Kick-off: mobile robot with a lifting arm

University robotics labs and teaching workshops want a small wheeled base carrying a six-axis arm and two-finger gripper that ride up and down. Students will program it to fetch parts from shelves and tables. They service it themselves with hand tools, so every unit must be easy to reach. We plan 50 a year.

Targets:
- Arm folded and lift down: at most 650 mm long, 550 mm wide and 950 mm high, moving parts included. Mass at most 30 kg.
- Level indoor floors, dry rooms. It must move in any direction, also sideways along a bench, without turning its body. Speed 1.5 m/s.
- Payload 1.5 kg at the fingers. The fingertips must reach 600 mm past the front of the base, and we want the full payload over all of that reach.
- At least 300 mm of vertical travel, so that one taught arm path serves several shelves. Gripper opening at least 60 mm.
- Three hours' work at an average of 120 W.
- It carries the labs' stacking bin, 180 x 150 mm and about 100 mm high, with 20 N in it.
- It carries two of the labs' depth cameras, one looking ahead and one at the gripper. Each is 90 x 25 x 25 mm, with two M3 holes 45 mm apart at the back and a 1/4-20 thread below.
- A person can raise the rear by hand; allow a 150 N upward pull.
- An emergency stop to ISO 13850.

Build cost should stay under 8,000 euros, with little money tied up in tooling.

We are a small robot builder with an assembly bench. Local firms offer casting, moulding, machining, printing, sheet work, welding, extrusions, gear cutting, electronics assembly and finishing; catalogue suppliers cover the rest.

# The design

**What the tasks load**

1. **Stretched forwards, the arm is the worst case.** Shoulder to elbow is 285 mm, elbow to wrist 252 mm, and wrist to grip centre 221 mm. The payload alone puts 1.5 x 9.81 x 0.758 = 11.2 N m on the shoulder. I estimate 17 N m more for the links, so 28 N m in all. The same moment tries to tip the robot over its front wheels.

**Moving sideways on few drives**

2. **Two steered, driven wheels in front and two castors behind.** Plain differential drive can't move sideways. Four steered wheels can, but need eight drives where this needs four, and the cost aim decides against them. The wheels stand 290 mm apart and steer 90 degrees each way.

3. **Hub motors drive directly.** At 27 kg and 1.2 m/s², each wheel needs 27 x 1.2 x 0.065 / 2 = 1.05 N m; the motor is rated at 3 N m. The 130 mm wheel would reach 3 m/s, twice the brief's speed, so the driver caps it at 1.5 m/s, locked against students' programs.

4. **A one-sided fork hangs from each steering actuator.** The wheel's middle plane lies on the steering axis. With half the robot's weight on one wheel, turning on the spot takes about 0.8 x 132 N x 11 mm = 1.2 N m, against 3 N m rated. That weight and a side grip of 0.8 times as much bend the 13 mm leg to about 26 MPa at the axle slot, which is low for 6061-T6, whose yield strength is about 240 MPa. The fork is milled from a block, its pilot and slot cut while the block is still solid.

**Keeping the tail down**

5. **The arm stands over the front axle.** Its fingertips then reach 690 mm past the front camera. In the middle of the frame, 145 mm further back, they would reach only 545 mm.

6. **The battery lies low at the very rear.** Its centre is 271 mm behind the front axle, so its 4.6 kg gives 12 N m of righting moment. I estimate 25.6 N m for everything but the arm, with an empty bin. That is less than the 28 N m of decision 1, so the controller limits the lean to 17 N m, a factor of 1.5. Carrying the full load at full reach with that factor needs about 16 N m more, or 5 kg of ballast at the tail. At the heavy end of my mass estimate that passes 30 kg.

7. **The frame is 20 x 20 slotted profile.** Sawn rails, slot nuts and brackets need no welding jig, and students can add to them. A 3 mm deck carries the electrics in the open, which a dry room allows. Laser cutting suits the flat deck, tray and corner plates.

**Raising the arm without letting it drop**

8. **A 12 x 4 ball screw runs inside a C-shaped 80 x 40 column.** About 12 kg rides on it, or 118 N. Through a belt on a 10 mm radius pulley this would turn the motor back with 1.2 N m; through the screw it is 0.07 N m. The stepper's detent should hold that without power. Set to 0.8 N m, the motor lifts about 1.1 kN. That can crush a hand; 118 N need only 0.08 N m, so the current must come down as far as tests allow, with a smaller driver if need be. Going down, the weight presses too, so the force left on a hand must be measured.

9. **Two size 12 rails and four long blocks guide the carriage.** With the arm stretched away from the column they carry some 40 N m. Over the 46 mm block pitch that is 435 N a block, against a 3.72 kN rating. A fixed support under the 15 mm bottom plate takes the thrust both ways, and the screw's upper end floats in its bearing.

**Seven joints from two modules**

10. **One 64 mm module serves the first three joints; one 57 mm module serves the wrist and gripper.** Each holds a frameless motor, planetary gears, a crossed roller bearing and its own board. Strain-wave gears would have less backlash, but seven sets weigh on the cost aim. Both planetary stages run in one ring gear, giving 10 x 7 = 70:1.
   - Large: 0.9 x 70 x 0.48 = 30 N m rated, against 28 N m at the shoulder. That leaves only 7 % on an estimated load; if the weighed arm takes it up, this module needs a longer motor.
   - Small: 0.9 x 70 x 0.10 = 6.3 N m. At the wrist the payload takes 1.5 x 9.81 x 0.221 = 3.3 N m, and the hand about 2 N m by estimate.

11. **Housings are turned from 6061 bar.** Their bores narrow from both ends to a shoulder in the middle, so each end can be bored openly. A lug on each arm joint's retainer runs in an arc of the next link and stops the joint 2 degrees beyond its range.

12. **The upper arm is a 25 x 30 x 2 tube between two milled 7075 brackets.** Milled whole, it would start as a long, deep block that is mostly cut away. At a screw hole 28 N m gives about 18 MPa; the tube's 6063-T6 yields at about 170 MPa. Epoxy fills the play at the bracket plugs, and a jig keeps the two joint seats parallel.

13. **Covers are sintered PA12.** At 50 robots a year, moulds for four different shells would tie up money that the brief wants kept free.

**Holding 1.5 kg**

14. **A pinion between two racks closes both fingers together.** With rubber at a friction of 0.5, the payload needs 1.5 x 9.81 / (2 x 0.5) = 15 N a finger. The gripper keeps only the 7:1 stage: 0.63 N m on a 7.2 mm pitch radius gives 44 N a finger, and its board limits the peak to 50 N. Pinion and racks are case-hardened against wear. Each finger travels 35 mm on a miniature rail.

**Leads that cross moving joints**

15. **A 4 mm four-core lead carries supply and CAN from each joint's board to the next.** It is gripped on both sides of the joint. At the shoulder, which turns 195 degrees, the lead lies in a loose coil of two turns. Leads from deck to shelf hang in loops long enough for the whole lift stroke.

**Making**

- Sawn profile: rails, posts, column. Laser-cut 5052: deck, tray, corner plates, bent battery strap.
- Milled: forks, steering plates, lift plates, arm brackets. Turned: most module parts, spacers.
- Sintered PA12: shells, joint caps, fingers, handle, computer stand.
- Bought: wheels, steering actuators, castors, ball screw, guide rails, bearings, gear sets, motors, battery, drivers, computer.

**Assembly and service**

1. Slide the nuts into the rails, join the front and side rails with the steering plates, hang the wheel modules, and fit the rear rail.
2. Fit the deck, handle, posts and electrics.
3. Hang the tray and castors; slide in the battery from behind.
4. Build the lift on the bench, lower it in, then slide the cross rail in and tighten brackets and stay.
5. Fit shelf, front camera and bin.
6. Build the joint modules on the bench and the arm from its foot outwards.

To change the battery, pull its plug, remove the keeper's two screws and draw it out to the rear.

**Check against the brief**

- Size: met. 580 mm long with the folded gripper, 498 mm wide over swung castors, 858 mm high.
- Mass: 24 to 27 kg by estimate; to be weighed.
- Any direction: met by the steering range. Speed: 3 m/s by motor rating, capped at 1.5 m/s; to be tested laden.
- Reach: 690 mm unladen by the arm's lengths, but there its own estimated 17 N m stands right at the lean limit; to be tested.
- **Payload over all of the forward reach: missed.** I estimate that 1.5 kg may go 290 mm ahead of the front axle, and 0.5 kg 450 mm. For the full load the front wheels must move ahead of the arm, within the 90 mm that the reach can spare; how far, with the weight of the brakes asked for below, has to be worked out. To the side and rear the full reach should bear 1.5 kg; to be tested.
- Vertical travel: met, about 340 mm between the limit switches. Gripper opening: met, 70 mm.
- Running time: met by capacity; 360 Wh is 70 % of 512 Wh.
- Bin: met; 20 N acts 120 mm behind the nearest shelf screws, 2.4 N m over two rails, or about 2 MPa in each, where the profile bears 170 MPa.
- Cameras: met; the front one uses the M3 holes, the wrist one the tripod thread.
- Handle: met; 150 N bends its 18 x 12 mm bar to about 10 MPa, and sintered PA12 breaks at about 45 MPa.
- Emergency stop: to be tested. It cuts arm, lift and steering at once, while the wheels brake on a ramp. Behind the 40 mm red button lies the yellow background that the standard asks for, a ring 56 mm across.
- Access to every unit: missed in part. The deck's units lie in the open, and the boards of joints 2, 3 and 5 behind screwed caps; the other joints' boards are reached only by taking the arm or gripper apart. Hatches would weaken load-bearing walls; will the buyer accept this?
- Cost: not costed; the parts list has to be priced for 50 a year against the 8,000 euros before release. Four base drives, two module sizes, planetary gears and no moulds serve it.

Trade-offs, only the last of which I accept:
- No joint has a brake, so after a stop the arm sinks slowly and could pin someone or drop its load. Joints 2 to 6 and the gripper need power-off brakes that yield to a push; the 2 N m that the shoulder can still bear for them are an estimate, to be checked on a weighed arm.
- The lift's hold without power rests on the motor's detent. That motor needs a brake too, with a hand release to free anyone caught, in the 92 mm of height left. Its torque, and a circuit that frees it only once the motor holds, have to be worked out.
- The lean and acceleration limits are settings, with no hardware behind them. Moving the wheels must cover the lean; the wheel driver must also cap torque at a value to be worked out, and run only with the arm folded, both locked against students' programs.
- The column stands within the first joint's range, so the computer must plan round it.

I have yet to draw these changes into the model that follows, and every one of them holds up its release.

design.py (build123d, millimetres) builds the pieces and their assembly, and ends with product, the parts list, where each made piece names the folder of its shop programs. Part 1 of 5:

FILE: design.py
"""Two steered hub motors, a screw lift, a six-axis arm and a gripper."""

import functools
from contextlib import contextmanager
from math import acos, atan2, cos, degrees, pi, prod, radians, sin, sqrt, tan
from types import SimpleNamespace

from build123d import *


# ---------------------------------------------------------------- sizes
# Slotted profile, series 20, slot 6
PROFILE, PROFILE_BORE, PROFILE_EDGE = 20, 4.2, 1.5
SLOT = [(3.7, 0), (3.1, 0.6), (3.1, 1.8), (5.5, 1.8), (5.5, 3.4), (2.8, 6.1)]  # half width, depth
HALF = PROFILE / 2

# Frame: x forward, the front face at x = 0, the right side at y = 0
LENGTH, WIDTH, FRAME_TOP = 400, 390, 213
FRAME_MID, FRAME_LOW = FRAME_TOP - HALF, FRAME_TOP - PROFILE
SHEET, DECK_FRONT = 3, -122
DECK_TOP = FRAME_TOP + SHEET
POST, POST_XS = 60, (-390, -326)
DECK_SCREW_X, DECK_SCREW_YS = -185, (40, 365)
CORNER_PLATE, CORNER_HOLES = 60, [(10, -10), (30, -10), (50, -10), (10, -30), (10, -50)]
BRACKET_WALL, BRACKET_WIDTH = 2.4, 17
TRAY, TRAY_FRONT, TRAY_WING = 5, -220, 46
TRAY_TOP = FRAME_LOW - POST
BATTERY, BATTERY_ROOM, FOAM = (156, 300, 58), 1, (20, 120, 3)  # it slides out to the rear, under the end rail
BATTERY_X, BATTERY_Y = BATTERY[0] / 2 + BATTERY_ROOM - LENGTH, WIDTH - PROFILE - BATTERY_ROOM - BATTERY[1] / 2
BATTERY_GUIDES = [(x, BATTERY_Y + s * (BATTERY[1] / 2 + BATTERY_ROOM), s) for x, s in ((-358, -1), (-256, -1), (-256, 1))]
BATTERY_PLUG, PLUG_AT, PLUG_IN = (16, 8, 22), (-60, 30), 7  # XT60, in the battery's right end
STRAP_T, STRAP_W, STRAP_R, STRAP_FOOT, STRAP_REACH, STRAP_HOLE = 2, FOAM[1], 2, 19, 28, 12
STRAP_X, STRAP_H, STRAP_YS = BATTERY_X + BATTERY[0] / 2 + BATTERY_ROOM, BATTERY[2] + FOAM[2] * 2 / 3, (-45, 45)
KEEPER, KEEPER_YS = (100, 50), (-35, 35)
CASTOR_D, CASTOR_W, CASTOR_TRAIL, CASTOR_PLATE, CASTOR_HOLES = 100, 32, 38, (84, 70), (64, 50)
CASTOR_AT, CASTOR_SWIVEL, WASHER = (-358, 35), -30, (5.3, 10, 1)
HANDLE_YS, HANDLE_HIGH, HANDLE_BAR, HANDLE_SLEEVE = (222, 342), 98, 12, (5.3, 7, 12)

# Wheel modules
STEER_PLATE, STEER_PLATE_T, STEER_AT, STEER_BOSS, STEER_WINDOW = 80, 5, 50, 12, 28
STEER_SCREWS = [(30, 10), (70, 10), (10, 30), (10, 70)]
ACTUATOR_D, ACTUATOR_L, ACTUATOR_PCD, ACTUATOR_OUT_PCD = 56, 46, 50, 27
FORK_TOP = FRAME_TOP - STEER_BOSS - ACTUATOR_L - 1
WHEEL_D, WHEEL_W, HUB_D = 130, 44, 92
TREAD, TREAD_ZS, SIPES, SIPE_L, SIPE_Z, SIPE_SLANT = 1.4, (-3.5, 3.5), 16, 17, 12, 42
FORK_DROP = FORK_TOP - WHEEL_D / 2
FORK_W, FORK_IN, FORK_OUT, FORK_HEAD, FORK_SEAT = 38, 31, 44, 12, 8
AXLE_D, AXLE_FLATS, AXLE_THREAD, FORK_CLIP_Z = 16, 14, 14, -38
STEER_ANGLES, COURSE = {"right": 10, "left": 147}, -11.5
# Limits against tipping: the wheel driver's ramp in m/s2, and the N m with which arm and load may lean out over the front wheels
RAMP, LEAN = 1.2, 17

# Lift
COLUMN_X, COLUMN_Y, COLUMN_Z, COLUMN_L = -60, 84, 188, 500
COLUMN_W, COLUMN_DEEP = 4 * PROFILE, 2 * PROFILE
COLUMN_CELLS = [(-30, 10), (-10, 10), (10, 10), (30, 10), (-30, 30), (30, 30)]
COLUMN_SCREWS = [(-10, 10), (10, 10), (-30, 30), (30, 30)]
END_T, END_DEEP, END_HOLE, SCREW_Y, POST_Y, END_GRIP = 12, 62, 18, 33, 56, 8.5  # END_GRIP: under the screws' heads
BUFFER_XS = (-10, 10)  # under the top plate
BOTTOM_T, SUPPORT_NUT = 15, (14, 6.5)
SUPPORT = SimpleNamespace(pilot=28, reach=14, square=35, d=43, flange=9, pcd=35, sleeve=14, proud=0.5)  # FK8 fixed support
NUT_CAP_D, NUT_CAP_WALL, NUT_CAP_POST, NUT_CAP_POSTS = 23, 2, 7, [(-24, 13), (24, 13)]  # over the screw's lock nut
STAY_YS, STAY_SPACER, STAY_GRIP = (92, 200), (16, FRAME_TOP - COLUMN_Z), 10  # the bottom plate's arm under the cross rail
NEMA, NEMA_HOLES, NEMA_PILOT, MOTOR_L = 57, 47.14, 38.1, 113  # NEMA 23
SPACER_D, SPACER_L, COUPLING_D, COUPLING_L = 10, 45, 30, 40
SCREW_D, SCREW_LEAD, JOURNAL, SCREW_FLOAT = 12, 4, 8, 1
NUT_D, NUT_FLANGE, NUT_FLATS, NUT_PCD, NUT_BLOCK = 22, 38, 24, 30, 20
NUT_ANGLES = (30, 150, 210, 330)
RAIL_X, RAIL_L, RAIL_SCREWS = 30, 490, (0, 2, 4, 9, 11, 14, 17, 19)
RAIL12 = SimpleNamespace(w=12, h=8, top=13, gap=3, block=(45.4, 27), holes=(20, 20), pitch=25, sink=4.5, thread=3.5)  # MGN12H
RAIL9 = SimpleNamespace(w=9, h=6.5, top=10, gap=2, block=(28.9, 20), holes=(10, 15), pitch=20, sink=3.5, thread=3)  # MGN9C
CARRIAGE_W, CARRIAGE_H, CARRIAGE_T, BLOCK_PITCH = 88, 92, 12, 46
CARRIAGE_Y = COLUMN_Y + COLUMN_DEEP + RAIL12.top
SHELF_Z, SHELF_T, SHELF_FRONT, SHELF_FAR = 409, 8, -13, 267
SHELF_RAIL_L, SHELF_RAIL_YS, SHELF_RAIL_XS = 275, (160, 257), (-75, -45)
GUSSET_T, GUSSET_ZS, GUSSET_YS = 8, (-32, -48), (178, 240)
LIFT_DOWN, LIFT_UP, BUFFER, SWITCH_LEAD = 82, 268, 3, 5  # the limit switches trip just ahead of the buffers
BLOCK_CAP = 6.5  # plastic at each end of a rail's block, which the switches don't sense
STOP_POST = SHELF_Z - CARRIAGE_H - LIFT_DOWN - BUFFER - COLUMN_Z
BIN, BIN_RIB, BIN_AT, BIN_SCREW_XS = (180, 150, 101), 1.5, (-195, 226), (-225, -165)
CAMERA, CAMERA_HOLES, FRONT_CAMERA = (90, 25, 25), 45, (-1, 220, 419)  # RealSense D435
CAMERA_PORT, CAMERA_PORT_Z, CAMERA_PORT_DEEP, CAMERA_PORT_SCREWS = (18, 6.5), 5.6, 4, 13.5  # the plate round its USB-C socket
CAMERA_TAB_X, CAMERA_TAB_YS, CAMERA_TAB_T = -19, (204, 216), 7

# Joint modules: z = 0 on the housing's front face, the output towards +z
LARGE = SimpleNamespace(name="Large", d=64, angles=range(0, 360, 60), bearing=(30, 55, 10), gear=18, module=0.45, tiers=(3, 9.5),
                        motor=(52, 14), air=37.5, rotor=(36.3, 28), seat=55, flange=44, pcd=20, screw=4,
                        pilot=10, hub=3.5, cheek=8, floor=4, pocket=29, front=27.5, torque=(0.48, 0.64), amps=6,
                        dowel=(4, 16), dowel_r=11.5, case_dowels=(210, 330), lug_r=25.5, lug_top=8.5)
SMALL = SimpleNamespace(name="Small", d=57, angles=range(45, 360, 90), bearing=(25, 41, 8), gear=12, module=0.35, tiers=(2, 6),
                        motor=(40, 8), air=25.5, rotor=(24.7, 17), seat=47, flange=33, pcd=17, screw=3,
                        pilot=8, hub=2.5, cheek=4.5, floor=2.7, pocket=24, front=22, torque=(0.1, 0.25), amps=2.7,
                        dowel=(3, 14), dowel_r=9.5, case_dowels=(), lug_r=20.2, lug_top=6.7)
RETAINER, RETAINER_LIP, REAR_FLANGE, FLANGE_FACE, CASE_SCREW, CASE_DOWEL, NOTCH = 4.5, 1, 2, 5.5, 2.5, (2, 10), 5
ROTOR_BEARING, WINDING, MAGNET, FLAT, SPIGOT, CHEEK = (6, 12, 4), 2.5, (4, 2), 0.5, 46, 5
SUN_PILOT, SUN_SHANK = (3.2, 6), (3, 12.5)  # bore and depth in the rotor shaft: a slip fit under the bearing, the press fit in the hub behind it
BOND, PRESS, PLAY, K5, DOWEL_ROOM, SLIP = 0.04, 0.06, 0.04, 0.006, 0.1, 0.03  # on the diameter
CLAMP_GAP = 0.15  # under the retainer, which bears on the bearing's outer ring
SEAL_CORD, SEAL_GROOVE, SEAL_GAP, SEAL_LEAD, SEAL_LEAD_ANGLE = 1.5, 2.1, 0.3, 1, 30
WINDOW, WINDOW_Z, WINDOW_DEEP = (10, 3.5), 9, 3.3  # in the small housing, where its rear threads run out: cutter, height above the rear
LIGHTENING, LIGHTENING_R, LIGHTENING_STEP = (5, 32), 24.5, 18  # holes in the small housing's wall
LUG_W, LUG_AT, LUG_HALF, LUG_WAY, OVERTRAVEL = 5, 270, 6, 6, 2  # each joint's stop: a lug on the retainer, in an arc of the next link
BOARD_D, BOARD_T, BOARD_HOLE_X, BOARD_SPACER = 42, 1.6, 17.5, 3
LEAD_HOLE_Y, BRIDGE_Y, BOARD_PLUG = -16, -8.5, (9.2, 3.5)  # motor leads; bridge chip; the mouths of the two bus sockets
HOST_PLUG_Y, BOARD_BUS_AT = 14, (-2, -14)  # the controller board's two sockets
BUS_D, BUSH, BUS_DEEP, BUS_SLOT = 4, (6, 5), 4.2, (17, 5)  # the arm's lead, its slit bushes, its axis under a module's seat, a way for its plug
BUS_GRIP, BUS_TAIL, CAP_RIB = 3.5, 3, (23.5, 25)  # what bushes, ribs and slots leave the lead; its straight run behind a plug; a cap's rib, in radii
CAP_SCREW_R, ELBOW_CAP_ANGLES, ELBOW_CAP_WAY, WRIST_CAP_ANGLES, WRIST_CAP_WAY = 25.5, (90, 210, 330), -55, (90, 270), 135
# The lead crosses the shoulder as a loose coil, between a hub on the shoulder's cap and a grip in the upper arm's shell
SHOULDER_CAP, SHOULDER_CAP_R, SHOULDER_CAP_ANGLES = (60, 2.4), 26, (30, 150, 270)
HUB_R, HUB_H, HUB_WALL, HUB_GRIP, COIL_R, COIL_Z = 14, 6.5, 1.6, (-100, -35), 28.5, 4.5  # HUB_R, COIL_R, COIL_Z: to the lead's axis
HUB_CENTRE, COIL_GRIP_AT, COIL_GRIP_WAY, COIL_GRIP_L = (BOARD_PLUG[0] - HUB_R, BOARD_PLUG[1] - BUS_TAIL), (-37, -6), 150, 6
# Planetary reducers: both stages run in one ring; the gripper has only the second
RING_TEETH, SUN_TEETH, STAGE_GAP, EFFICIENCY, GRIP_PEAK = 108, (12, 18), 1.7, 0.9, 50  # GRIP_PEAK: newtons on a finger
for m in (LARGE, SMALL):
    m.r, m.case_r = m.d / 2, m.d / 2 - 2.25
    m.plate = -m.bearing[2] - m.gear  # front bearing plate
    m.stack = m.plate - WINDING - 3  # front of the stator's laminations
    m.back = m.stack - m.motor[1] - 1  # front of the rear rotor bearing
    m.wall = m.back - WINDING - 3  # the rear plate's face that carries the board
    m.rear = m.wall - BOARD_SPACER  # the module's seat
# Ranges from the straight or folded pose, and how each module is turned in its seat
RANGES = {"J1": (-154, 154), "J2": (0, 195), "J3": (-175, 0), "J4": (-100, 100), "J5": (-70, 70), "J6": (-120, 120)}
CLOCKS = {"J1": 0, "J2": 180, "J3": 180, "J4": 270, "J5": 270, "J6": 0, "grip": 270}

# Arm: the links lie along x, their joints' outputs face +y
ARM_AT = (-55, 222, SHELF_Z + SHELF_T)
FOOT, FOOT_T, FOOT_HOLES, FOOT_WAY, SHOULDER_Z, SHOULDER_RISE = 80, 8, 70, (18, -13.5), 123, 47
STAY_PIN, STAY_PIN_R, STAY_TAB, STAY_FLOAT = (5, 14), 37.5, 4.5, 0.4  # steadies the front of the second joint's case sideways
FOOT_TOP = SHOULDER_Z - SHOULDER_RISE - FLANGE_FACE + LARGE.rear
ELBOW_X, ELBOW_Z, FOREARM, FOREARM_Z, WRIST = -277, 68, 251, 22, 91
TUBE_W, TUBE_H, TUBE_WALL, TUBE_Z, TUBE_XS = 25, 30, 2, 15, (-212, -66)
PLUG, PLUG_SCREWS, PLUG_PLAY, PLUG_LEAD = 30, (9, 23), 0.3, 1.5  # the play is filled with epoxy
SPAR_W, SPAR_H, SPAR_WEB, SPAR_END, SPAR_SCREWS, SPAR_DOWEL = 18, 20, 3, 143, (10, 12), (7, 8)  # dowels: off the axis, deep
COLLAR_END, COLLAR_CONE, COLLAR_DEEP = 162, 154, 8
WRIST_RISE = FOREARM - COLLAR_END + SMALL.rear - FLANGE_FACE
TOOL_FLANGE_H, TOOL_SCREW_Z, TOOL_SCREW_ANGLES, HAND_SEAT = 11.5, 9.2, range(60, 360, 90), 7.5
HAND_RISE = WRIST - TOOL_FLANGE_H + SMALL.rear
SHELL_WALL, SHELL_SIDE, INSERT_T = 2, 43.5, 1
CHEEK_R, NECK_GAP = 27.5, 1  # the cheeks on the large outputs, and how near their necks come to the barrel
# Shell sections: x, y0, y1, z0, z1, upper chamfer, lower chamfer
UPPER_ROWS = [(-286, -37, 32, 27, 40, 2, 3), (-275, -37.5, 32.5, 24, 48, 3, 3), (-243, -37.5, 32.5, 6, 54, 4, 3),
              (-231, -31, 30, -1, 58, 6, 7), (-213, -21, 21, -5, 36, 4, 9), (-84, -21, 21, -6, 36, 4, 9),
              (-50, -SHELL_SIDE, SHELL_SIDE, -14, 34, 4, 3), (-25, -SHELL_SIDE, SHELL_SIDE, -20, 20.5, 1.5, 1.5)]
FORE_ROWS = [(9, -34, SHELL_SIDE, 18, 35, 2, 2), (25, -34, SHELL_SIDE, -12, 37, 3, 2), (37, -26.5, SHELL_SIDE, -5.5, 38.5, 4, 4),
             (52, -17, 26, 4, 40, 6, 6), (60, -17, 17, 4.5, 40, 6, 6), (SPAR_END, -17, 17, 8, 38, 6, 5)]
UPPER_INSERT, UPPER_SCREW_XS, UPPER_SCREW_Z = [(-196, 28), (-92, 28), (-98, 11), (-189, 11)], (-170, -112), 19.5
FORE_INSERT, FORE_SCREW_XS, FORE_SCREW_Z = [(63, 29), (131, 29), (131, 19), (67, 19)], (75, 122), 24
ELBOW_WAY_OUT, FORE_WAY_IN, COLLAR_WAY = (-224, 37), (54, 9), (-4.5, 11.5)  # cable ways
FOOT_NOTCH, COLLAR_NOTCH, HAND_NOTCHES = (270,), (180,), (251, 289)  # open to the module's seat, for the lead
SHOULDER_HORN, WRIST_HORN, HAND_HORN = 17, 20, 21  # half widths of the saddles
CABLE_GROOVE, CABLE_GROOVE_X = (5, 3), -8.5  # up the shoulder's cheek
CLIP, CLIP_Z = (12, 8, 10), 3  # over the lead where it leaves the collar, and how far ahead of the fourth joint's seat
SHOULDER_TOE, WRIST_TOE, HAND_TOE = 14, 20, 18  # half widths of their cheeks' feet
ROOT_SLOPE, ELBOW_SLOPE, SPAR_SLOPE = (-61, -44), (-243, -219), (35, 63)  # from a cheek to the link, along x
LEAD_CLIPS = {"upper arm": [(-190, 7.5), (-105, 7.5)], "forearm": [(115, 15.5), (80, 15.5)]}  # x, z on the far shells
ARM_TILT, WRIST_PITCH, TOOL_ROLL = 5.5, 26, -7

# Gripper: z along the tool, for GRIP_REAR and GUIDE_Z from the wrist's centre, x along the guide
GRIP_REAR, CAP_WEB, GUIDE_L, GUIDE_W, GUIDE_H, STROKE = 102, 1.5, 148, 26, 17, 35
CAP_SEAM_Z, CAP_SEAM = 1.45, 0.3
CAP_SKIRT, CAP_NOTCH, GRIP_SOCKET, GRIP_SOCKET_Z = 6.5, 4.5, 8, 5.8  # the socket: M8 x 1, four poles
GUIDE_Z, GUIDE_BACK, GUIDE_WING, GUIDE_WALL = GRIP_REAR - SMALL.rear, 8, 31, 2  # the wings reach back beside the housing
MODULE, TEETH, GEAR_W, BACKLASH, PINION_BORE = 0.8, 18, 5, 0.08, 6
PITCH_R, RACK_BACK, RACK_XS, RACK_SCREWS = MODULE * TEETH / 2, 13, (-43, 25), (11, 20)
RACK_GAPS, LUG_XS, LUG_YS = range(-16, 3), (-7, 4), (RACK_BACK + 0.1, 19.7)  # a lug backs each rack at the mesh
GEAR_Z, GRIP_RAIL_Z, BLOCK_X, RIB_X, RIB_R = RETAINER + 0.5, 10.5, 14.6, 17.5, 3.25  # a rib beds the rail beside the pinion
FINGER_Z, FINGER_L, FINGER_BASE = GRIP_RAIL_Z + RAIL9.top, 68, 3.5
TIP_L, TIP_W, TIP_T, TIP_STEP = 24, 28, 6.6, 0.8
PAD_T, PAD_L, PAD_W = 1.5, 45, 26
WRIST_CAMERA_Y, WRIST_CAMERA_Z, WRIST_CAMERA_SCREW = 41, -27, (8, 24)

# Deck: places of the units
STOP_AT, STOP_STROKE, WHEEL_DRIVER_AT, STEP_DRIVER_AT = (-335, 43), 4, (-313, 261), (-245.5, 68)
STOP_RING = (30, 56, 0.5)  # the yellow background; it clears the deck's nearest screw head
WHEEL_DRIVER, WHEEL_DRIVER_HOLES = (90, 150, 31), (76, 160)
STEP_DRIVER, STEP_DRIVER_HOLES = (33, 106, 72), 116
PI_AT, PI, PI_HOLES, STAND_SCREWS = (-270, 12, 224), (85, 56), (58, 49), [(-285, 45), (-285, 85)]  # Raspberry Pi 4
UNO_AT, UNO = (-211, 38), (53.3, 68.6)  # Arduino Uno
UNO_JACK, JACK_BARREL, JACK_PLUG_L = (45.5, -2, 7), (5.5, 9), 32  # barrel jack 5.5 x 2.1
UNO_HOLES = [(2.5, 15.2), (50.8, 14), (17.8, 66), (45.7, 66)]
POWER_AT, POWER, POWER_HOLES, STANDOFF = (-186, 324), (120, 96), (112, 88), 5
POWER_FRONT = {"wheels": -43.5, "lift": -32, "steering": -15.5, "arm": 16.5, "battery": 46}  # terminals along x
POWER_SIDE = {"converter": -25, "bus": -8, "state": 14, "stop": 31.5}  # terminals along y
GROMMETS, GROMMET_D = [(-142, 250), (-142, 215)], 18
HUB_AT, HUB, ADAPTER_AT, ADAPTER, CONVERTER_AT, CONVERTER = (-384, 150), (28, 62, 16), (-388, 196), (16, 26, 66), (-217, 157), (26, 24, 14)
CLAMP_BORE, CLAMP_AT = 9, (9.5, 5.5)  # the bundle's axis, from the screw and above the seat
DECK_CLAMP, SHELF_CLAMP_X, SHELF_CLIP = (-272, 137.5), -133.5, (-60, 152)  # they hold the two ends of the lift's cable loop
SPLICES = {"signal": (-219.5, 58), "logic": (-352, 148), "lift": (-187, 198)}

PITCHES = {2: 0.4, 2.5: 0.45, 3: 0.5, 4: 0.7, 5: 0.8, 6: 1, 6.35: 1.27, 8: 1, 14: 1.5}
CLEAR = {2: 2.4, 2.5: 2.9, 3: 3.4, 4: 4.5, 5: 5.5, 6.35: 6.8}
X, Y, Z = Vector(1, 0, 0), Vector(0, 1, 0), Vector(0, 0, 1)
CUT, KEEP = Mode.SUBTRACT, Mode.INTERSECT

# ---------------------------------------------------------------- features
_features = []


def piece(build):
    """Builds a piece once, and keeps its holes and turned outline with it for the shop's programs."""
    built = {}

    @functools.wraps(build)
    def make(*args):
        key = tuple(getattr(a, "name", None) or repr(a) for a in args)
        if key not in built:
            _features.clear()
            built[key] = build(*args)
            built[key].features = list(_features)
        return built[key]

    return make


def polar(r, angles, z=0):
    return [(r * cos(radians(a)), r * sin(radians(a)), z) for a in angles]


def grid(dx, dy, z=0, x=0, y=0):
    return [(x + i * dx / 2, y + j * dy / 2, z) for i in (-1, 1) for j in (-1, 1)]


def across(points, x, y, z):
    """Points of a bolt circle, laid on a face square to y."""
    return [(x + u, y, z + v) for u, v, _ in points]


def both_sides(points):
    """A half outline and its mirror image in the second axis."""
    return [*points, *((-p[0], *p[1:]) for p in reversed(points))]


def outline(points, discs=()):
    """A sketch through (u, v) or (u, v, corner radius), joined with discs (u, v, radius)."""
    with BuildSketch(mode=Mode.PRIVATE) as sketch:
        turning = sum(a[0] * b[1] - a[1] * b[0] for a, b in zip(points, [*points[1:], points[0]]))
        Polygon(*[p[:2] for p in (points if turning > 0 else points[::-1])], align=None)
        for u, v, radius in discs:
            with Locations((u, v)):
                Circle(radius)
        for u, v, radius in (p for p in points if len(p) > 2):
            fillet(sketch.vertices().sort_by_distance((u, v, 0))[0], radius)
    return sketch.sketch


def prism(axis, points, low, high, mode=Mode.ADD, discs=()):
    """Extrudes an outline along x (drawn in y, z), y (in x, z) or z (in x, y)."""
    plane = {"x": Plane.YZ.offset(low), "y": Plane.XZ.offset(-high), "z": Plane.XY.offset(low)}[axis]
    extrude(plane * outline(points, discs), high - low, dir=plane.z_dir, mode=mode)


def rectangle(u0, u1, v0, v1, radius=0):
    return [(u, v, radius) if radius else (u, v) for u, v in ((u0, v0), (u1, v0), (u1, v1), (u0, v1))]


def slab(xs, ys, zs, mode=Mode.ADD, at=((0, 0, 0),)):
    with Locations(*[Vector(min(xs), min(ys), min(zs)) + Vector(p) for p in at]):
        Box(*(abs(b - a) for a, b in (xs, ys, zs)), align=Align.MIN, mode=mode)


def rods(points, along, d, length, mode=Mode.ADD):
    with Locations(*[Plane(p, z_dir=along) for p in points]):
        Cylinder(d / 2, length, align=(Align.CENTER, Align.CENTER, Align.MIN), mode=mode)


def turned(points, mode=Mode.ADD):
    """Revolves (diameter, z) or (diameter, z, chamfer) about z."""
    flat = [Vector(p[0] / 2, p[1]) for p in points]
    corners = []
    for k, (p, given) in enumerate(zip(flat, points)):
        near = (flat[k - 1], flat[(k + 1) % len(flat)])
        corners += [p + (q - p).normalized() * given[2] for q in near] if len(given) > 2 else [p]
    corners = [(p.X, p.Y) for p in corners]
    revolve(Plane.XZ * outline(corners), Axis.Z, mode=mode)
    _features.append(dict(kind="turned", outline=corners))


def ring(bore, d, low, high, edge=0):
    turned([(bore, low), *((d, z, edge) if edge else (d, z) for z in (low, high)), (bore, high)])


def sink_holes(points, along, steps):
    """Cuts a stepped hole, (diameter, depth) from its mouth down, at each point."""
    corners = [(0, 0), *((d / 2, depth) for d, depth in steps), *([(0, steps[-1][1])] if steps[-1][0] else [])]
    cutter = Solid.revolve((Plane.XZ * outline(corners)).face(), 360, Axis.Z)
    add([Plane(p, z_dir=along).location * cutter for p in points], mode=CUT)


def drilled(points, along, d, depth, sink=None, cone=0):
    """Through holes, with a counterbore (diameter, depth) or a 90 degree countersink."""
    mouth = [(sink[0], 0), sink, (d, sink[1])] if sink else [(cone, 0), (d, (cone - d) / 2)] if cone else [(d, 0)]
    sink_holes(points, along, [*mouth, (d, depth)])
    _features.extend(dict(kind="drilled", at=Vector(p), along=along, d=d, depth=depth, sink=sink, cone=cone) for p in points)


def blind(points, along, d, depth):
    sink_holes(points, along, [(d, 0), (d, depth), (0, depth + 0.18 * d)])
    _features.extend(dict(kind="blind", at=Vector(p), along=along, d=d, depth=depth) for p in points)


def tapped(points, along, d, depth, through=False):
    core = d - PITCHES[d]
    drill = depth if through else depth + 2 * PITCHES[d]
    tail = [] if through else [(core, depth), (core, drill), (0, drill + 0.18 * core)]
    sink_holes(points, along, [(d, 0), (d, depth), *tail])
    _features.extend(dict(kind="tapped", at=Vector(p), along=along, d=d, depth=depth, drill=drill, through=through) for p in points)


def reamed(points, along, d, depth, through=False):
    """H7 holes for dowels."""
    pilot, drill = round(d - 0.14, 1), depth if through else depth + 1
    tail = [] if through else [(pilot, depth), (pilot, drill), (0, drill + 0.18 * pilot)]
    sink_holes(points, along, [(d, 0), (d, depth), *tail])
    _features.extend(dict(kind="reamed", at=Vector(p), along=along, d=d, depth=depth, pilot=pilot, drill=drill, through=through) for p in points)


def flat_on(d, low, high):
    """Cuts the flat of a shaft, on its +x side."""
    slab((d / 2 - FLAT, d), (-d / 2, d / 2), (low, high), CUT)


def flat_in(d, low, high):
    """Fills in the flat of a bore, on its +x side."""
    slab((d / 2 - FLAT, d / 2), (-d / 3, d / 3), (low, high))


def bored(point, along, d, depth, lead=0.3):
    """An H7 seat with a lead-in."""
    sink_holes([point], along, [(d + 2 * lead, 0), (d, lead), (d, depth)])
    _features.append(dict(kind="bored", at=Vector(point), along=along, d=d, depth=depth, lead=lead))


def notches(m, face, depth, angles=None):
    """Open seats for the heads of a module's case screws, sunk from the plane given."""
    with BuildSketch(face, mode=Mode.PRIVATE) as sketch:
        for angle in angles or m.angles:
            with Locations(Rot(0, 0, angle) * Pos(m.case_r + 1.5, 0)):
                SlotCenterToCenter(3, NOTCH)
    extrude(sketch.sketch, depth, dir=-face.z_dir, mode=CUT)
    for a, b in zip(polar(m.case_r, angles or m.angles, -depth), polar(m.case_r + 3, angles or m.angles, -depth)):
        _features.append(dict(kind="notch", at=face.from_local_coords(a), to=face.from_local_coords(b), along=-face.z_dir, depth=depth))


def arc_bar(face, r, start, end, width, high, mode):
    """A bar with round ends along an arc; it stands on the plane given."""
    section = Plane.XZ * outline(rectangle(r - width / 2, r + width / 2, 0, high))
    add(face.location * Rot(0, 0, start) * Solid.revolve(section.face(), end - start, Axis.Z), mode=mode)
    rods([face.from_local_coords(p) for p in polar(r, (start, end))], face.z_dir, width, high, mode)


def lug_way(m, joint, face, depth, turn=0):
    """The arc in which the retainer's lug runs; it ends OVERTRAVEL beyond the range. turn: the link's angle at the joint's 0."""
    (low, high), lug = RANGES[joint], CLOCKS[joint] + LUG_AT - turn
    reach = LUG_HALF + OVERTRAVEL - degrees((LUG_WAY - LUG_W) / 2 / m.lug_r)
    start, end = lug - high - reach, lug - low + reach
    arc_bar(face, m.lug_r, start, end, LUG_WAY, depth, CUT)
    path = [face.from_local_coords(p) for p in polar(m.lug_r, (start, (start + end) / 2, end))]
    _features.append(dict(kind="arc", at=path[0], path=path, centre=face.origin, along=face.z_dir, d=LUG_WAY, depth=depth))


def cable_notches(m, face, angles, out=None):
    """Round-bottomed notches across a module's seat, into which the lead is laid with its plugs on."""
    r, inner, outer = BUSH[0] / 2, SPIGOT / 2 - BUSH[0] / 2, out or m.r
    for angle in angles:
        place = face.location * Rot(0, 0, angle)
        with BuildSketch(Plane(place * Pos(inner, 0, -BUS_DEEP) * Plane.YZ.location), mode=Mode.PRIVATE) as sketch:
            Circle(r)
            Rectangle(2 * r, BUS_DEEP + 1, align=(Align.CENTER, Align.MIN))
        extrude(sketch.sketch, outer + 1 - inner, mode=CUT)
        with Locations(place * Pos(inner, 0, -BUS_DEEP)):
            Sphere(r, rotation=(0, 90, 0), mode=CUT)
        ends = [(place * Pos(x, 0, 0)).position for x in (inner, outer + 2 * r)]
        _features.append(dict(kind="channel", at=ends[0], to=ends[1], along=-face.z_dir, d=2 * r, depth=BUS_DEEP + r))


def plug_slot(x, z, low, high):
    """A way for the lead's plug, along y."""
    extrude(Plane.XZ.offset(-high) * Pos(x, z) * slot_sketch(), high - low, dir=-Y, mode=CUT)


def slot_sketch():
    with BuildSketch(mode=Mode.PRIVATE) as sketch:
        SlotOverall(*BUS_SLOT)
    return sketch.sketch


# ---------------------------------------------------------------- frame
def profile_section(points, cells, faces, voids=()):
    """Slotted profile: a bore in each cell, a slot in each of its open faces, a void between cells."""
    with BuildSketch(mode=Mode.PRIVATE) as sketch:
        add(outline(points))
        with Locations(*cells):
            Circle(PROFILE_BORE / 2, mode=CUT)
        with Locations(*[Pos(*cell) * Rot(0, 0, angle) for cell, angle in faces]):
            add(outline(both_sides([(w, HALF - depth) for w, depth in SLOT])), mode=CUT)
        for at, angle in voids:
            with Locations(Pos(*at) * Rot(0, 0, angle)):
                add(outline(both_sides([(1, -7.9), (6.1, -2.8), (6.1, 2.8), (1, 7.9)])), mode=CUT)
    return sketch.sketch


def rail_section():
    return profile_section(rectangle(-HALF, HALF, -HALF, HALF, PROFILE_EDGE), [(0, 0)], [((0, 0), a) for a in (0, 90, 180, 270)])


def column_section():
    w, e = COLUMN_W / 2, PROFILE_EDGE
    points = both_sides([(w, 0, e), (w, COLUMN_DEEP, e), (w - PROFILE, COLUMN_DEEP, e), (w - PROFILE, PROFILE)])
    steps = {0: (0, PROFILE), 90: (-PROFILE, 0), 180: (0, -PROFILE), 270: (PROFILE, 0)}
    faces = [((x, y), a) for x, y in COLUMN_CELLS for a, (dx, dy) in steps.items() if (x + dx, y + dy) not in COLUMN_CELLS]
    voids = [((x, HALF), 0) for x in (-PROFILE, 0, PROFILE)] + [((x, PROFILE), 90) for x in (-RAIL_X, RAIL_X)]
    return profile_section(points, COLUMN_CELLS, faces, voids)


@piece
def make_rail(length):
    with BuildPart() as part:
        extrude(rail_section(), length)
    return part.part


@piece
def make_side_rail():
    with BuildPart() as part:
        extrude(rail_section(), LENGTH)
        drilled([(0, HALF, LENGTH + POST_XS[1])], -Y, CLEAR[5], PROFILE)
    return part.part


@piece
def make_post():
    with BuildPart() as part:
        extrude(rail_section(), POST)
        tapped([(0, 0, 0)], Z, 5, 14)
        tapped([(0, 0, POST)], -Z, 5, 14)
    return part.part


def on_both_rails(x, y, z=0):
    return [(x, y, z), (x, WIDTH - y, z)]


@piece
def make_deck():
    with BuildPart() as part:
        prism("z", rectangle(-LENGTH, DECK_FRONT, 0, WIDTH, 2), 0, SHEET)
        screws = [*on_both_rails(POST_XS[1], HALF, SHEET), *on_both_rails(DECK_SCREW_X, HALF, SHEET)]
        screws += [(HALF - LENGTH, y, SHEET) for y in (*DECK_SCREW_YS, *HANDLE_YS)]
        rods(screws, -Z, CLEAR[5], SHEET, CUT)
        rods([STOP_AT], Z, 22.3, SHEET, CUT)  # IEC 60947-5-1 panel hole
        rods(GROMMETS, Z, GROMMET_D, SHEET, CUT)
        tapped([(x, y, SHEET) for x, y in deck_threads()], -Z, 3, SHEET, through=True)
    return part.part


def deck_threads():
    units = [*grid(*WHEEL_DRIVER_HOLES, 0, *WHEEL_DRIVER_AT), *grid(*POWER_HOLES, 0, *POWER_AT), *STAND_SCREWS, DECK_CLAMP]
    units += [(STEP_DRIVER_AT[0], STEP_DRIVER_AT[1] + s * STEP_DRIVER_HOLES / 2) for s in (-1, 1)]
    return [p[:2] for p in units] + [(UNO_AT[0] + x, UNO_AT[1] + y) for x, y in UNO_HOLES]


@piece
def make_corner_plate():
    with BuildPart() as part:
        size = CORNER_PLATE
        prism("z", [(0, 0, 2), (size, 0, 2), (size, -PROFILE, 2), (PROFILE, -size, 2), (0, -size, 2)], 0, SHEET)
        rods(CORNER_HOLES, Z, CLEAR[5], SHEET, CUT)
    return part.part


@piece
def make_tray():
    with BuildPart() as part:
        wing = CASTOR_AT[0] + CASTOR_PLATE[0] / 2
        prism("z", [(-LENGTH, 0, 3), (wing, 0, 3), (wing, TRAY_WING, 5), (TRAY_FRONT, TRAY_WING, 20), (TRAY_FRONT, WIDTH, 8), (-LENGTH, WIDTH, 3)], 0, TRAY)
        rods([p for x in POST_XS for p in on_both_rails(x, HALF)], Z, CLEAR[5], TRAY, CUT)
        prism("z", rectangle(BATTERY_X - 45, BATTERY_X + 50, BATTERY_Y - 110, BATTERY_Y + 70, 10), 0, TRAY, CUT)
        threads = [p for x in POST_XS for p in on_both_rails(x, HALF + CASTOR_HOLES[1], TRAY)]
        threads += [(x, y + s * HALF, TRAY) for x, y, s in BATTERY_GUIDES] + [(STRAP_X + STRAP_HOLE, BATTERY_Y + y, TRAY) for y in STRAP_YS]
        tapped(threads, -Z, 5, TRAY, through=True)
    return part.part


@piece
def make_battery_strap():
    """The battery slides in under it from -x."""
    with BuildPart() as part:
        top, t, r = STRAP_H, STRAP_T, STRAP_R
        under = [(STRAP_FOOT + t, 0), (0, 0, r + t), (0, top, r), (-STRAP_REACH, top)]
        over = [(-STRAP_REACH, top + t), (t, top + t, r + t), (t, t, r), (STRAP_FOOT + t, t)]
        prism("y", under + over, -STRAP_W / 2, STRAP_W / 2)
        rods([(STRAP_HOLE, y) for y in STRAP_YS], Z, CLEAR[5], t, CUT)
    return part.part


@piece
def make_battery_keeper():
    """Hangs on the end rail, behind the battery."""
    with BuildPart() as part:
        prism("z", rectangle(-KEEPER[0] / 2, KEEPER[0] / 2, HALF - KEEPER[1], HALF, 5), 0, SHEET)
        rods([(x, 0) for x in KEEPER_YS], Z, CLEAR[5], SHEET, CUT)
    return part.part


@piece
def make_handle():
    with BuildPart() as part:
        leg = (HANDLE_YS[1] - HANDLE_YS[0]) / 2 - 7
        out, bar, foot = leg + 7, HANDLE_BAR, HANDLE_SLEEVE[2]
        prism("x", both_sides([(out + 7, 0), (out + 7, foot), (leg, foot, 1), (leg, 30, 40), (out + 3, 60, 40), (out + 3, HANDLE_HIGH, 26)]), -9, 9)
        prism("x", both_sides([(leg - bar, -1), (leg - bar, 30, 50), (out + 3 - bar, 62, 28), (out + 3 - bar, HANDLE_HIGH - bar, 15)]), -9, 9, CUT)
        rods([(0, -out), (0, out)], Z, HANDLE_SLEEVE[1] + 0.5, foot, CUT)
    return part.part


# ---------------------------------------------------------------- wheel modules
STEER_ANGLES_SIX = range(30, 360, 60)


@piece
def make_steering_plate():
    """The frame's corner lies towards -x, -y."""
    with BuildPart() as part:
        far = STEER_PLATE - STEER_AT
        prism("z", [(-STEER_AT, -STEER_AT, 1), (far, -STEER_AT, 1), (far, far, far), (-STEER_AT, far, 1)], 0, STEER_PLATE_T)
        rods([(0, 0, 0)], -Z, ACTUATOR_D, STEER_BOSS)
        rods([(0, 0, STEER_PLATE_T)], -Z, STEER_WINDOW, STEER_PLATE_T + STEER_BOSS, CUT)
        drilled(polar(ACTUATOR_PCD / 2, STEER_ANGLES_SIX, STEER_PLATE_T), -Z, CLEAR[3], STEER_PLATE_T + STEER_BOSS)
        drilled([(x - STEER_AT, y - STEER_AT, STEER_PLATE_T) for x, y in STEER_SCREWS], -Z, CLEAR[5], STEER_PLATE_T)
    return part.part


@piece
def make_fork():
    """One-sided: its top face at z = 0, its leg at +y."""
    with BuildPart() as part:
        foot = -FORK_DROP - 15
        prism("x", [(-20, 0), (FORK_OUT, 0, 1.5), (FORK_OUT, foot), (FORK_IN, foot), (FORK_IN, -FORK_HEAD, 34), (-20, -FORK_HEAD)], -FORK_W / 2, FORK_W / 2)
        prism("y", both_sides([(FORK_W / 2, 0), (FORK_W / 2, -46), (14, foot, 4)]), -20, FORK_OUT, KEEP)
        prism("y", rectangle(-AXLE_FLATS / 2 - 0.05, AXLE_FLATS / 2 + 0.05, -FORK_DROP - AXLE_D / 2 - 0.05, -FORK_DROP + AXLE_D / 2 + 0.05, 3.5), FORK_IN - 1, FORK_OUT, CUT)
        deep = 22
        drilled(polar(ACTUATOR_OUT_PCD / 2, range(0, 360, 60), -deep), Z, CLEAR[3], deep, sink=(6.5, deep - FORK_SEAT))
        bored((0, 0, 0), -Z, 10, 3)
    return part.part


@piece
def make_actuator_case():
    with BuildPart() as part:
        turned([(0, 0), (ACTUATOR_D, 0, 0.5), (ACTUATOR_D, -ACTUATOR_L, 1), (36, -ACTUATOR_L), (36, 6 - ACTUATOR_L), (0, 6 - ACTUATOR_L)])
        tapped(polar(ACTUATOR_PCD / 2, STEER_ANGLES_SIX), -Z, 3, 6)
        rods([(0, ACTUATOR_D / 2, 10 - ACTUATOR_L)], -Y, 3, 1, CUT)  # status lamp
    return part.part


@piece
def make_actuator_output():
    with BuildPart() as part:
        face = -ACTUATOR_L - 1
        turned([(0, face + 6.95), (35.9, face + 6.95), (35.9, face, 0.3), (10 - PLAY, face), (10 - PLAY, face - 2, 0.3), (0, face - 2)])
        tapped(polar(ACTUATOR_OUT_PCD / 2, range(0, 360, 60), face), Z, 3, 5.1)
    return part.part


@piece
def make_hub_stator():
    """Axle and wound stator; the axle points to +z."""
    with BuildPart() as part:
        turned([(7, 14), (0, 14), (0, -26), (15, -26), (15, -13), (74, -13), (74, 13), (20, 13), (20, FORK_IN), (AXLE_D, FORK_IN),
                (AXLE_D, FORK_OUT - 1), (AXLE_THREAD, FORK_OUT - 1), (AXLE_THREAD, FORK_OUT + 10, 0.8), (7, FORK_OUT + 10)])
        slab((AXLE_FLATS / 2, AXLE_D), (-AXLE_D, AXLE_D), (FORK_IN, FORK_OUT), CUT, at=[(0, 0, 0), (-AXLE_FLATS / 2 - AXLE_D, 0, 0)])
    return part.part


@piece
def make_hub_rotor():
    with BuildPart() as part:
        w = WHEEL_W / 2
        turned([(0, -33), (72, -33, 1.5), (82, -w - 1), (HUB_D, -w), (HUB_D, w), (82, w + 1), (50, 28, 1), (20.1, 28), (20.1, 20), (40, 20),
                (75, 15), (75, -15), (36, -19), (15.1, -19), (15.1, -26.1), (0, -26.1)])
    return part.part


@piece
def make_tyre():
    with BuildPart() as part:
        r, w = WHEEL_D / 2, WHEEL_W / 2
        with BuildSketch(Plane.XZ):
            with BuildLine():
                Polyline((r - 12, -w), (HUB_D / 2, -w), (HUB_D / 2, w), (r - 12, w))
                for s in (-1, 1):
                    ThreePointArc((r - 12, s * w), (r - 6, s * (w - 1.7)), (r - 2, s * (w - 7)))
                ThreePointArc((r - 2, w - 7), (r, 0), (r - 2, 7 - w))
            make_face()
            with Locations(*[(r, z) for z in TREAD_ZS]):
                Rectangle(2 * TREAD, TREAD, mode=CUT)
        revolve(axis=Axis.Z)
        for s in (-1, 1):  # slanted sipes in the shoulders
            with PolarLocations(0, SIPES, start_angle=90 * s / SIPES):
                with Locations(Pos(r - TREAD, 0, s * SIPE_Z) * Rot(0, -s * 15, 0) * Rot(s * SIPE_SLANT, 0, 0)):
                    Box(2 * TREAD, SIPE_L, TREAD, mode=CUT)
    return part.part


CASTOR_AXLE = CASTOR_D / 2 - (TRAY_TOP - TRAY)


@piece
def make_castor_plate():
    with BuildPart() as part:
        prism("z", rectangle(-CASTOR_PLATE[0] / 2, CASTOR_PLATE[0] / 2, -CASTOR_PLATE[1] / 2, CASTOR_PLATE[1] / 2, 6), -3, 0)
        rods([(0, 0, -3)], -Z, 58, 4)
        rods(grid(*CASTOR_HOLES), -Z, CLEAR[5], 3, CUT)
    return part.part


@piece
def make_castor_fork():
    with BuildPart() as part:
        gap = CASTOR_W / 2 + 3
        prism("y", [(22, -13), (-25, -13), (-CASTOR_TRAIL - 13, CASTOR_AXLE - 12, 10), (-CASTOR_TRAIL + 9, CASTOR_AXLE - 12, 8)], -gap - 2.5, gap + 2.5)
        slab((-80, 40), (-gap, gap), (-100, -16), CUT)
        rods([(0, 0, -7.05)], -Z, 60, 7)
        rods([(-CASTOR_TRAIL, -gap - 7, CASTOR_AXLE)], Y, 10, 2 * gap + 14)
    return part.part


@piece
def make_castor_wheel():
    with BuildPart() as part:
        w = CASTOR_W / 2
        half = [(5.05, w + 2.9), (13, w + 2.9), (15, w - 6), (35, w - 6), (37, w), (CASTOR_D / 2, w, 5)]
        revolve(Plane.XZ * outline(half + [(p[0], -p[1], *p[2:]) for p in half[::-1]]), Axis.Z)
    return part.part


# ---------------------------------------------------------------- lift
MOTOR_HOLES = grid(NEMA_HOLES, NEMA_HOLES, 0, 0, SCREW_Y)
BEARING_608 = (8, 22, 7)
SUPPORT_SCREWS = polar(SUPPORT.pcd / 2, range(45, 360, 90))
SCREW_FOOT, SCREW_NUT = SUPPORT.reach + SUPPORT.proud - BOTTOM_T, -SUPPORT.flange - SUPPORT.proud - BOTTOM_T  # the faces that clamp the support
SCREW_END = SCREW_NUT - SUPPORT_NUT[1] - 1.5


@piece
def make_column():
    with BuildPart() as part:
        extrude(column_section(), COLUMN_L)
        tapped([(x, y, 0) for x, y in COLUMN_SCREWS], Z, 5, 15)
        tapped([(x, y, COLUMN_L) for x, y in COLUMN_SCREWS], -Z, 5, 15)
    return part.part


@piece
def make_end_plate(top):
    """Its face on the column lies at z = 0."""
    with BuildPart() as part:
        w, reach, t = COLUMN_W / 2, STAY_YS[1] + HALF - COLUMN_Y, END_T if top else BOTTOM_T
        stay = [(w + PROFILE, 0, 1), (w + PROFILE, reach, 3), (w, reach, 3), (w, END_DEEP, 7)]
        prism("z", [(-w, 0, 1), *([(w, 0, 1), (w, END_DEEP, 1)] if top else stay), (-w, END_DEEP, 1)], 0, t)
        drilled([(x, y, t) for x, y in COLUMN_SCREWS], -Z, CLEAR[5], t, sink=(10, t - END_GRIP))
        if top:
            rods([(0, SCREW_Y)], Z, END_HOLE, t, CUT)
            bored((0, SCREW_Y, 0), Z, BEARING_608[1] - 0.02, BEARING_608[2], lead=0.5)
            tapped([(x, y, t) for x, y, _ in MOTOR_HOLES], -Z, 5, t, through=True)
            drilled([(x, POST_Y, t) for x in BUFFER_XS], -Z, CLEAR[4], t, sink=(8, t - END_GRIP))
        else:
            bored((0, SCREW_Y, t), -Z, SUPPORT.pilot, t, lead=0.5)
            tapped([(x, y + SCREW_Y, t) for x, y, _ in SUPPORT_SCREWS], -Z, 3, 9)
            tapped([(x, y + SCREW_Y, t) for x, y in NUT_CAP_POSTS], -Z, 3, 6)
            drilled([(0, POST_Y, t)], -Z, CLEAR[5], t, sink=(10, t - END_GRIP))
            drilled([(w + HALF, y - COLUMN_Y, t) for y in STAY_YS], -Z, CLEAR[5], t, sink=(10, t - STAY_GRIP))
    return part.part


@piece
def make_support_housing():
    """Its flange seats at z = 0; the pilot points up."""
    with BuildPart() as part:
        s = SUPPORT
        turned([(s.sleeve + 0.1, -s.flange), (s.d, -s.flange, 0.5), (s.d, 0), (s.pilot - PLAY, 0), (s.pilot - PLAY, s.reach, 0.5), (s.sleeve + 0.1, s.reach)])
        slab((-s.square / 2, s.square / 2), (-s.square / 2, s.square / 2), (-s.flange, s.reach), KEEP)
        drilled([(x, y, -s.flange) for x, y, _ in SUPPORT_SCREWS], Z, CLEAR[3], s.flange, sink=(6.5, 4))
    return part.part


@piece
def make_support_sleeve():
    # The inner rings of its two angular contact bearings and their collars
    with BuildPart() as part:
        ring(JOURNAL, SUPPORT.sleeve, -SUPPORT.flange - SUPPORT.proud, SUPPORT.reach + SUPPORT.proud, 0.3)
    return part.part


NUT_CAP_BRIM = SUPPORT.flange + 0.5


@piece
def make_nut_cap():
    """Keeps the wheel's lead off the lift screw's lock nut. Its posts stand on the bottom plate, at z = 0."""
    with BuildPart() as part:
        floor = 1 - SCREW_END - BOTTOM_T
        with BuildSketch(Plane.XY.offset(NUT_CAP_BRIM)):
            for x, y in NUT_CAP_POSTS:
                SlotCenterPoint((x / 2, y / 2), (x, y), NUT_CAP_POST + 1)
        extrude(amount=NUT_CAP_WALL)
        rods(NUT_CAP_POSTS, Z, NUT_CAP_POST, NUT_CAP_BRIM)
        turned([(0, NUT_CAP_BRIM), (NUT_CAP_D, NUT_CAP_BRIM), (NUT_CAP_D, floor + NUT_CAP_WALL, 1.5), (0, floor + NUT_CAP_WALL)])
        rods([(0, 0)], Z, NUT_CAP_D - 2 * NUT_CAP_WALL, floor, CUT)
        rods(NUT_CAP_POSTS, Z, CLEAR[3], floor, CUT)
    return part.part


@piece
def make_spacer(d, length):
    with BuildPart() as part:
        ring(5.3, d, 0, length, 0.3)
    return part.part


@piece
def make_stop_post():
    with BuildPart() as part:
        ring(0, SPACER_D, 0, STOP_POST, 0.3)
        tapped([(0, 0, 0)], Z, 5, 13)
    return part.part


def motor_outline():
    a, b = NEMA / 2, NEMA / 2 - 10.5
    corner = [(a, b, 1.5), (b, b, 5), (b, a, 1.5)]
    return [(x * cos(t) - y * sin(t), x * sin(t) + y * cos(t), r) for t in (0, pi / 2, pi, 3 * pi / 2) for x, y, r in corner]


@piece
def make_stepper_flange():
    with BuildPart() as part:
        prism("z", rectangle(-NEMA / 2, NEMA / 2, -NEMA / 2, NEMA / 2, 4), 0, 5)
        prism("z", motor_outline(), 5, 12)
        rods([(0, 0, 0)], -Z, NEMA_PILOT, 1.6)
        rods([(0, 0, -2)], Z, JOURNAL + 0.1, 14, CUT)
        rods(grid(NEMA_HOLES, NEMA_HOLES), Z, 5.2, 5, CUT)
    return part.part


@piece
def make_stepper_stator():
    with BuildPart() as part:
        prism("z", motor_outline(), 12, MOTOR_L - 12)
        rods([(0, 0, 12)], Z, 35.4, MOTOR_L - 24, CUT)
    return part.part


@piece
def make_stepper_cap():
    with BuildPart() as part:
        prism("z", motor_outline(), MOTOR_L - 12, MOTOR_L)
        chamfer(part.edges().group_by(Axis.Z)[-1], 0.8)
        rods([(0, 0, MOTOR_L)], -Z, 46, 0.4, CUT)
        rods([(0, 0, MOTOR_L - 12)], Z, JOURNAL + 0.1, 8, CUT)
        slab((-5.5, 5.5), (-NEMA / 2, 4 - NEMA / 2), (MOTOR_L - 12, MOTOR_L - 2), CUT)
    return part.part


@piece
def make_stepper_outlet():
    with BuildPart() as part:
        slab((-5.5, 5.5), (-1 - NEMA / 2, 4 - NEMA / 2), (MOTOR_L - 12, MOTOR_L - 2))
    return part.part


@piece
def make_stepper_rotor():
    with BuildPart() as part:
        turned([(0, -21), (JOURNAL, -21, 0.5), (JOURNAL, 12.1), (35, 12.1), (35, MOTOR_L - 12.1), (JOURNAL, MOTOR_L - 12.1), (JOURNAL, MOTOR_L - 5), (0, MOTOR_L - 5)])
    return part.part

@piece
def make_coupling():
    with BuildPart() as part:
        mid = COUPLING_L / 2
        turned([(JOURNAL, 0), (COUPLING_D, 0, 0.6), (COUPLING_D, mid - 0.5), (24, mid - 0.5), (24, mid + 0.5), (COUPLING_D, mid + 0.5), (COUPLING_D, COUPLING_L, 0.6), (JOURNAL, COUPLING_L)])
        slab((-0.6, 0.6), (0, COUPLING_D), (0, mid - 5), CUT, at=[(0, 0, 0), (0, 0, mid + 5)])
        rods([(-4, 9.5, z) for z in (7, COUPLING_L - 7)], -X, 7, 12, CUT)
    return part.part


@piece
def make_ball_screw():
    with BuildPart() as part:
        free, top, run_out = JOURNAL - 0.01, COLUMN_L - SCREW_FLOAT, SCREW_NUT + 2
        turned([(0, SCREW_END), (JOURNAL, SCREW_END, 0.5), (JOURNAL, run_out), (free, run_out), (free, SCREW_FOOT), (10.4, SCREW_FOOT), (SCREW_D, SCREW_FOOT + 0.8),
                (SCREW_D, top - 0.8), (10.4, top), (free, top), (free, COLUMN_L + 31, 0.5), (0, COLUMN_L + 31)])
    return part.part


@piece
def make_ball_nut():
    # The balls and their tracks, in nut and screw, are left out
    with BuildPart() as part:
        turned([(SCREW_D, -8), (NUT_FLANGE, -8), (NUT_FLANGE, 0), (NUT_D - PLAY, 0), (NUT_D - PLAY, 27, 0.5), (SCREW_D, 27)])
        slab((-NUT_FLANGE, NUT_FLANGE), (-NUT_FLATS / 2, NUT_FLATS / 2), (-8, 27), KEEP)
        rods(polar(NUT_PCD / 2, NUT_ANGLES), -Z, CLEAR[3], 8, CUT)
    return part.part


NUT_BLOCK_SCREWS = [(-9, NUT_BLOCK / 2), (9, NUT_BLOCK / 2)]


@piece
def make_nut_block():
    with BuildPart() as part:
        reach = CARRIAGE_Y - COLUMN_Y - SCREW_Y
        prism("z", rectangle(-16.2, 16.2, -12.3, reach, 1), 0, NUT_BLOCK)
        bored((0, 0, 0), Z, NUT_D, NUT_BLOCK)
        tapped(polar(NUT_PCD / 2, NUT_ANGLES), Z, 3, 9)
        tapped([(x, reach, z) for x, z in NUT_BLOCK_SCREWS], -Y, 4, 8)
    return part.part


@piece
def make_guide_rail(size, length):
    with BuildPart() as part:
        w, h = size.w / 2, size.h
        prism("x", both_sides([(w, 0), (w, h - 3.4), (w - 1, h - 2.4), (w, h - 1.4), (w, h)]), -length / 2, length / 2)
        drilled([(x, 0, h) for x in rail_holes(size, length)], -Z, 3.5, h, sink=(6, size.sink))
    return part.part


def rail_holes(size, length):
    count = int((length - 7) // size.pitch) + 1
    return [(k - (count - 1) / 2) * size.pitch for k in range(count)]


@piece
def make_guide_block(size):
    with BuildPart() as part:
        (length, width), w, h = size.block, size.w / 2 + 0.04, size.h
        slab((-length / 2, length / 2), (-width / 2, width / 2), (size.gap, size.top))
        prism("x", both_sides([(w, 0), (w, h - 3.4), (w - 1, h - 2.4), (w, h - 1.4), (w, h + 0.2)]), -length, length, CUT)
        rods(points := grid(*size.holes, size.top), -Z, 3, size.thread, CUT)
        _features.extend(dict(kind="tapped", at=Vector(p), along=-Z, d=3, depth=size.thread) for p in points)
    return part.part


BLOCKS = [(x, -CARRIAGE_H / 2 + z) for x in (-RAIL_X, RAIL_X) for z in (-BLOCK_PITCH / 2, BLOCK_PITCH / 2)]
BLOCK_SCREWS = [p[:2] for x, z in BLOCKS for p in grid(*RAIL12.holes, 0, x, z)]
NUT_Z, SHELF_SCREW_XS = -58, (-RAIL_X, 0, RAIL_X)


@piece
def make_carriage_plate():
    """Its face on the blocks lies at y = 0, its top at z = 0."""
    with BuildPart() as part:
        prism("y", rectangle(-CARRIAGE_W / 2 - 1, CARRIAGE_W / 2 + 1, -CARRIAGE_H, 0, 1), 0, CARRIAGE_T)
        drilled([(x, CARRIAGE_T, z) for x, z in BLOCK_SCREWS], -Y, CLEAR[3], CARRIAGE_T, sink=(6.5, 5))
        drilled([(x, CARRIAGE_T, NUT_Z + z) for x, z in NUT_BLOCK_SCREWS], -Y, CLEAR[4], CARRIAGE_T, sink=(8, 3))
        drilled([(x, 0, z) for x in (-RAIL_X, RAIL_X) for z in GUSSET_ZS], Y, CLEAR[4], CARRIAGE_T, sink=(8, 5))
        tapped([(x, CARRIAGE_T / 2, 0) for x in SHELF_SCREW_XS], -Z, 4, 10)
    return part.part


@piece
def make_gusset():
    """Drawn flat: x runs out from the carriage plate, y = 0 lies under the shelf."""
    with BuildPart() as part:
        start = CARRIAGE_Y + CARRIAGE_T
        notch, tip = SHELF_RAIL_YS[0] + HALF + 2 - start, GUSSET_YS[1] + 6 - start
        prism("z", [(0, -56), (26, -56, 10), (tip, -18, 3), (tip, 0), (notch, 0), (notch, -24, 3.5), (0, -24)], 0, GUSSET_T)
        tapped([(0, z, GUSSET_T / 2) for z in GUSSET_ZS], X, 4, 10)
        tapped([(y - start, 0, GUSSET_T / 2) for y in GUSSET_YS], -Y, 4, 10)
    return part.part


SHELF_SCREWS = [(COLUMN_X + x, CARRIAGE_Y + CARRIAGE_T / 2) for x in SHELF_SCREW_XS] + [(COLUMN_X + x, y) for x in (-RAIL_X, RAIL_X) for y in GUSSET_YS]
SHELF_RAIL_SCREWS = [(x, y) for x in SHELF_RAIL_XS for y in SHELF_RAIL_YS]
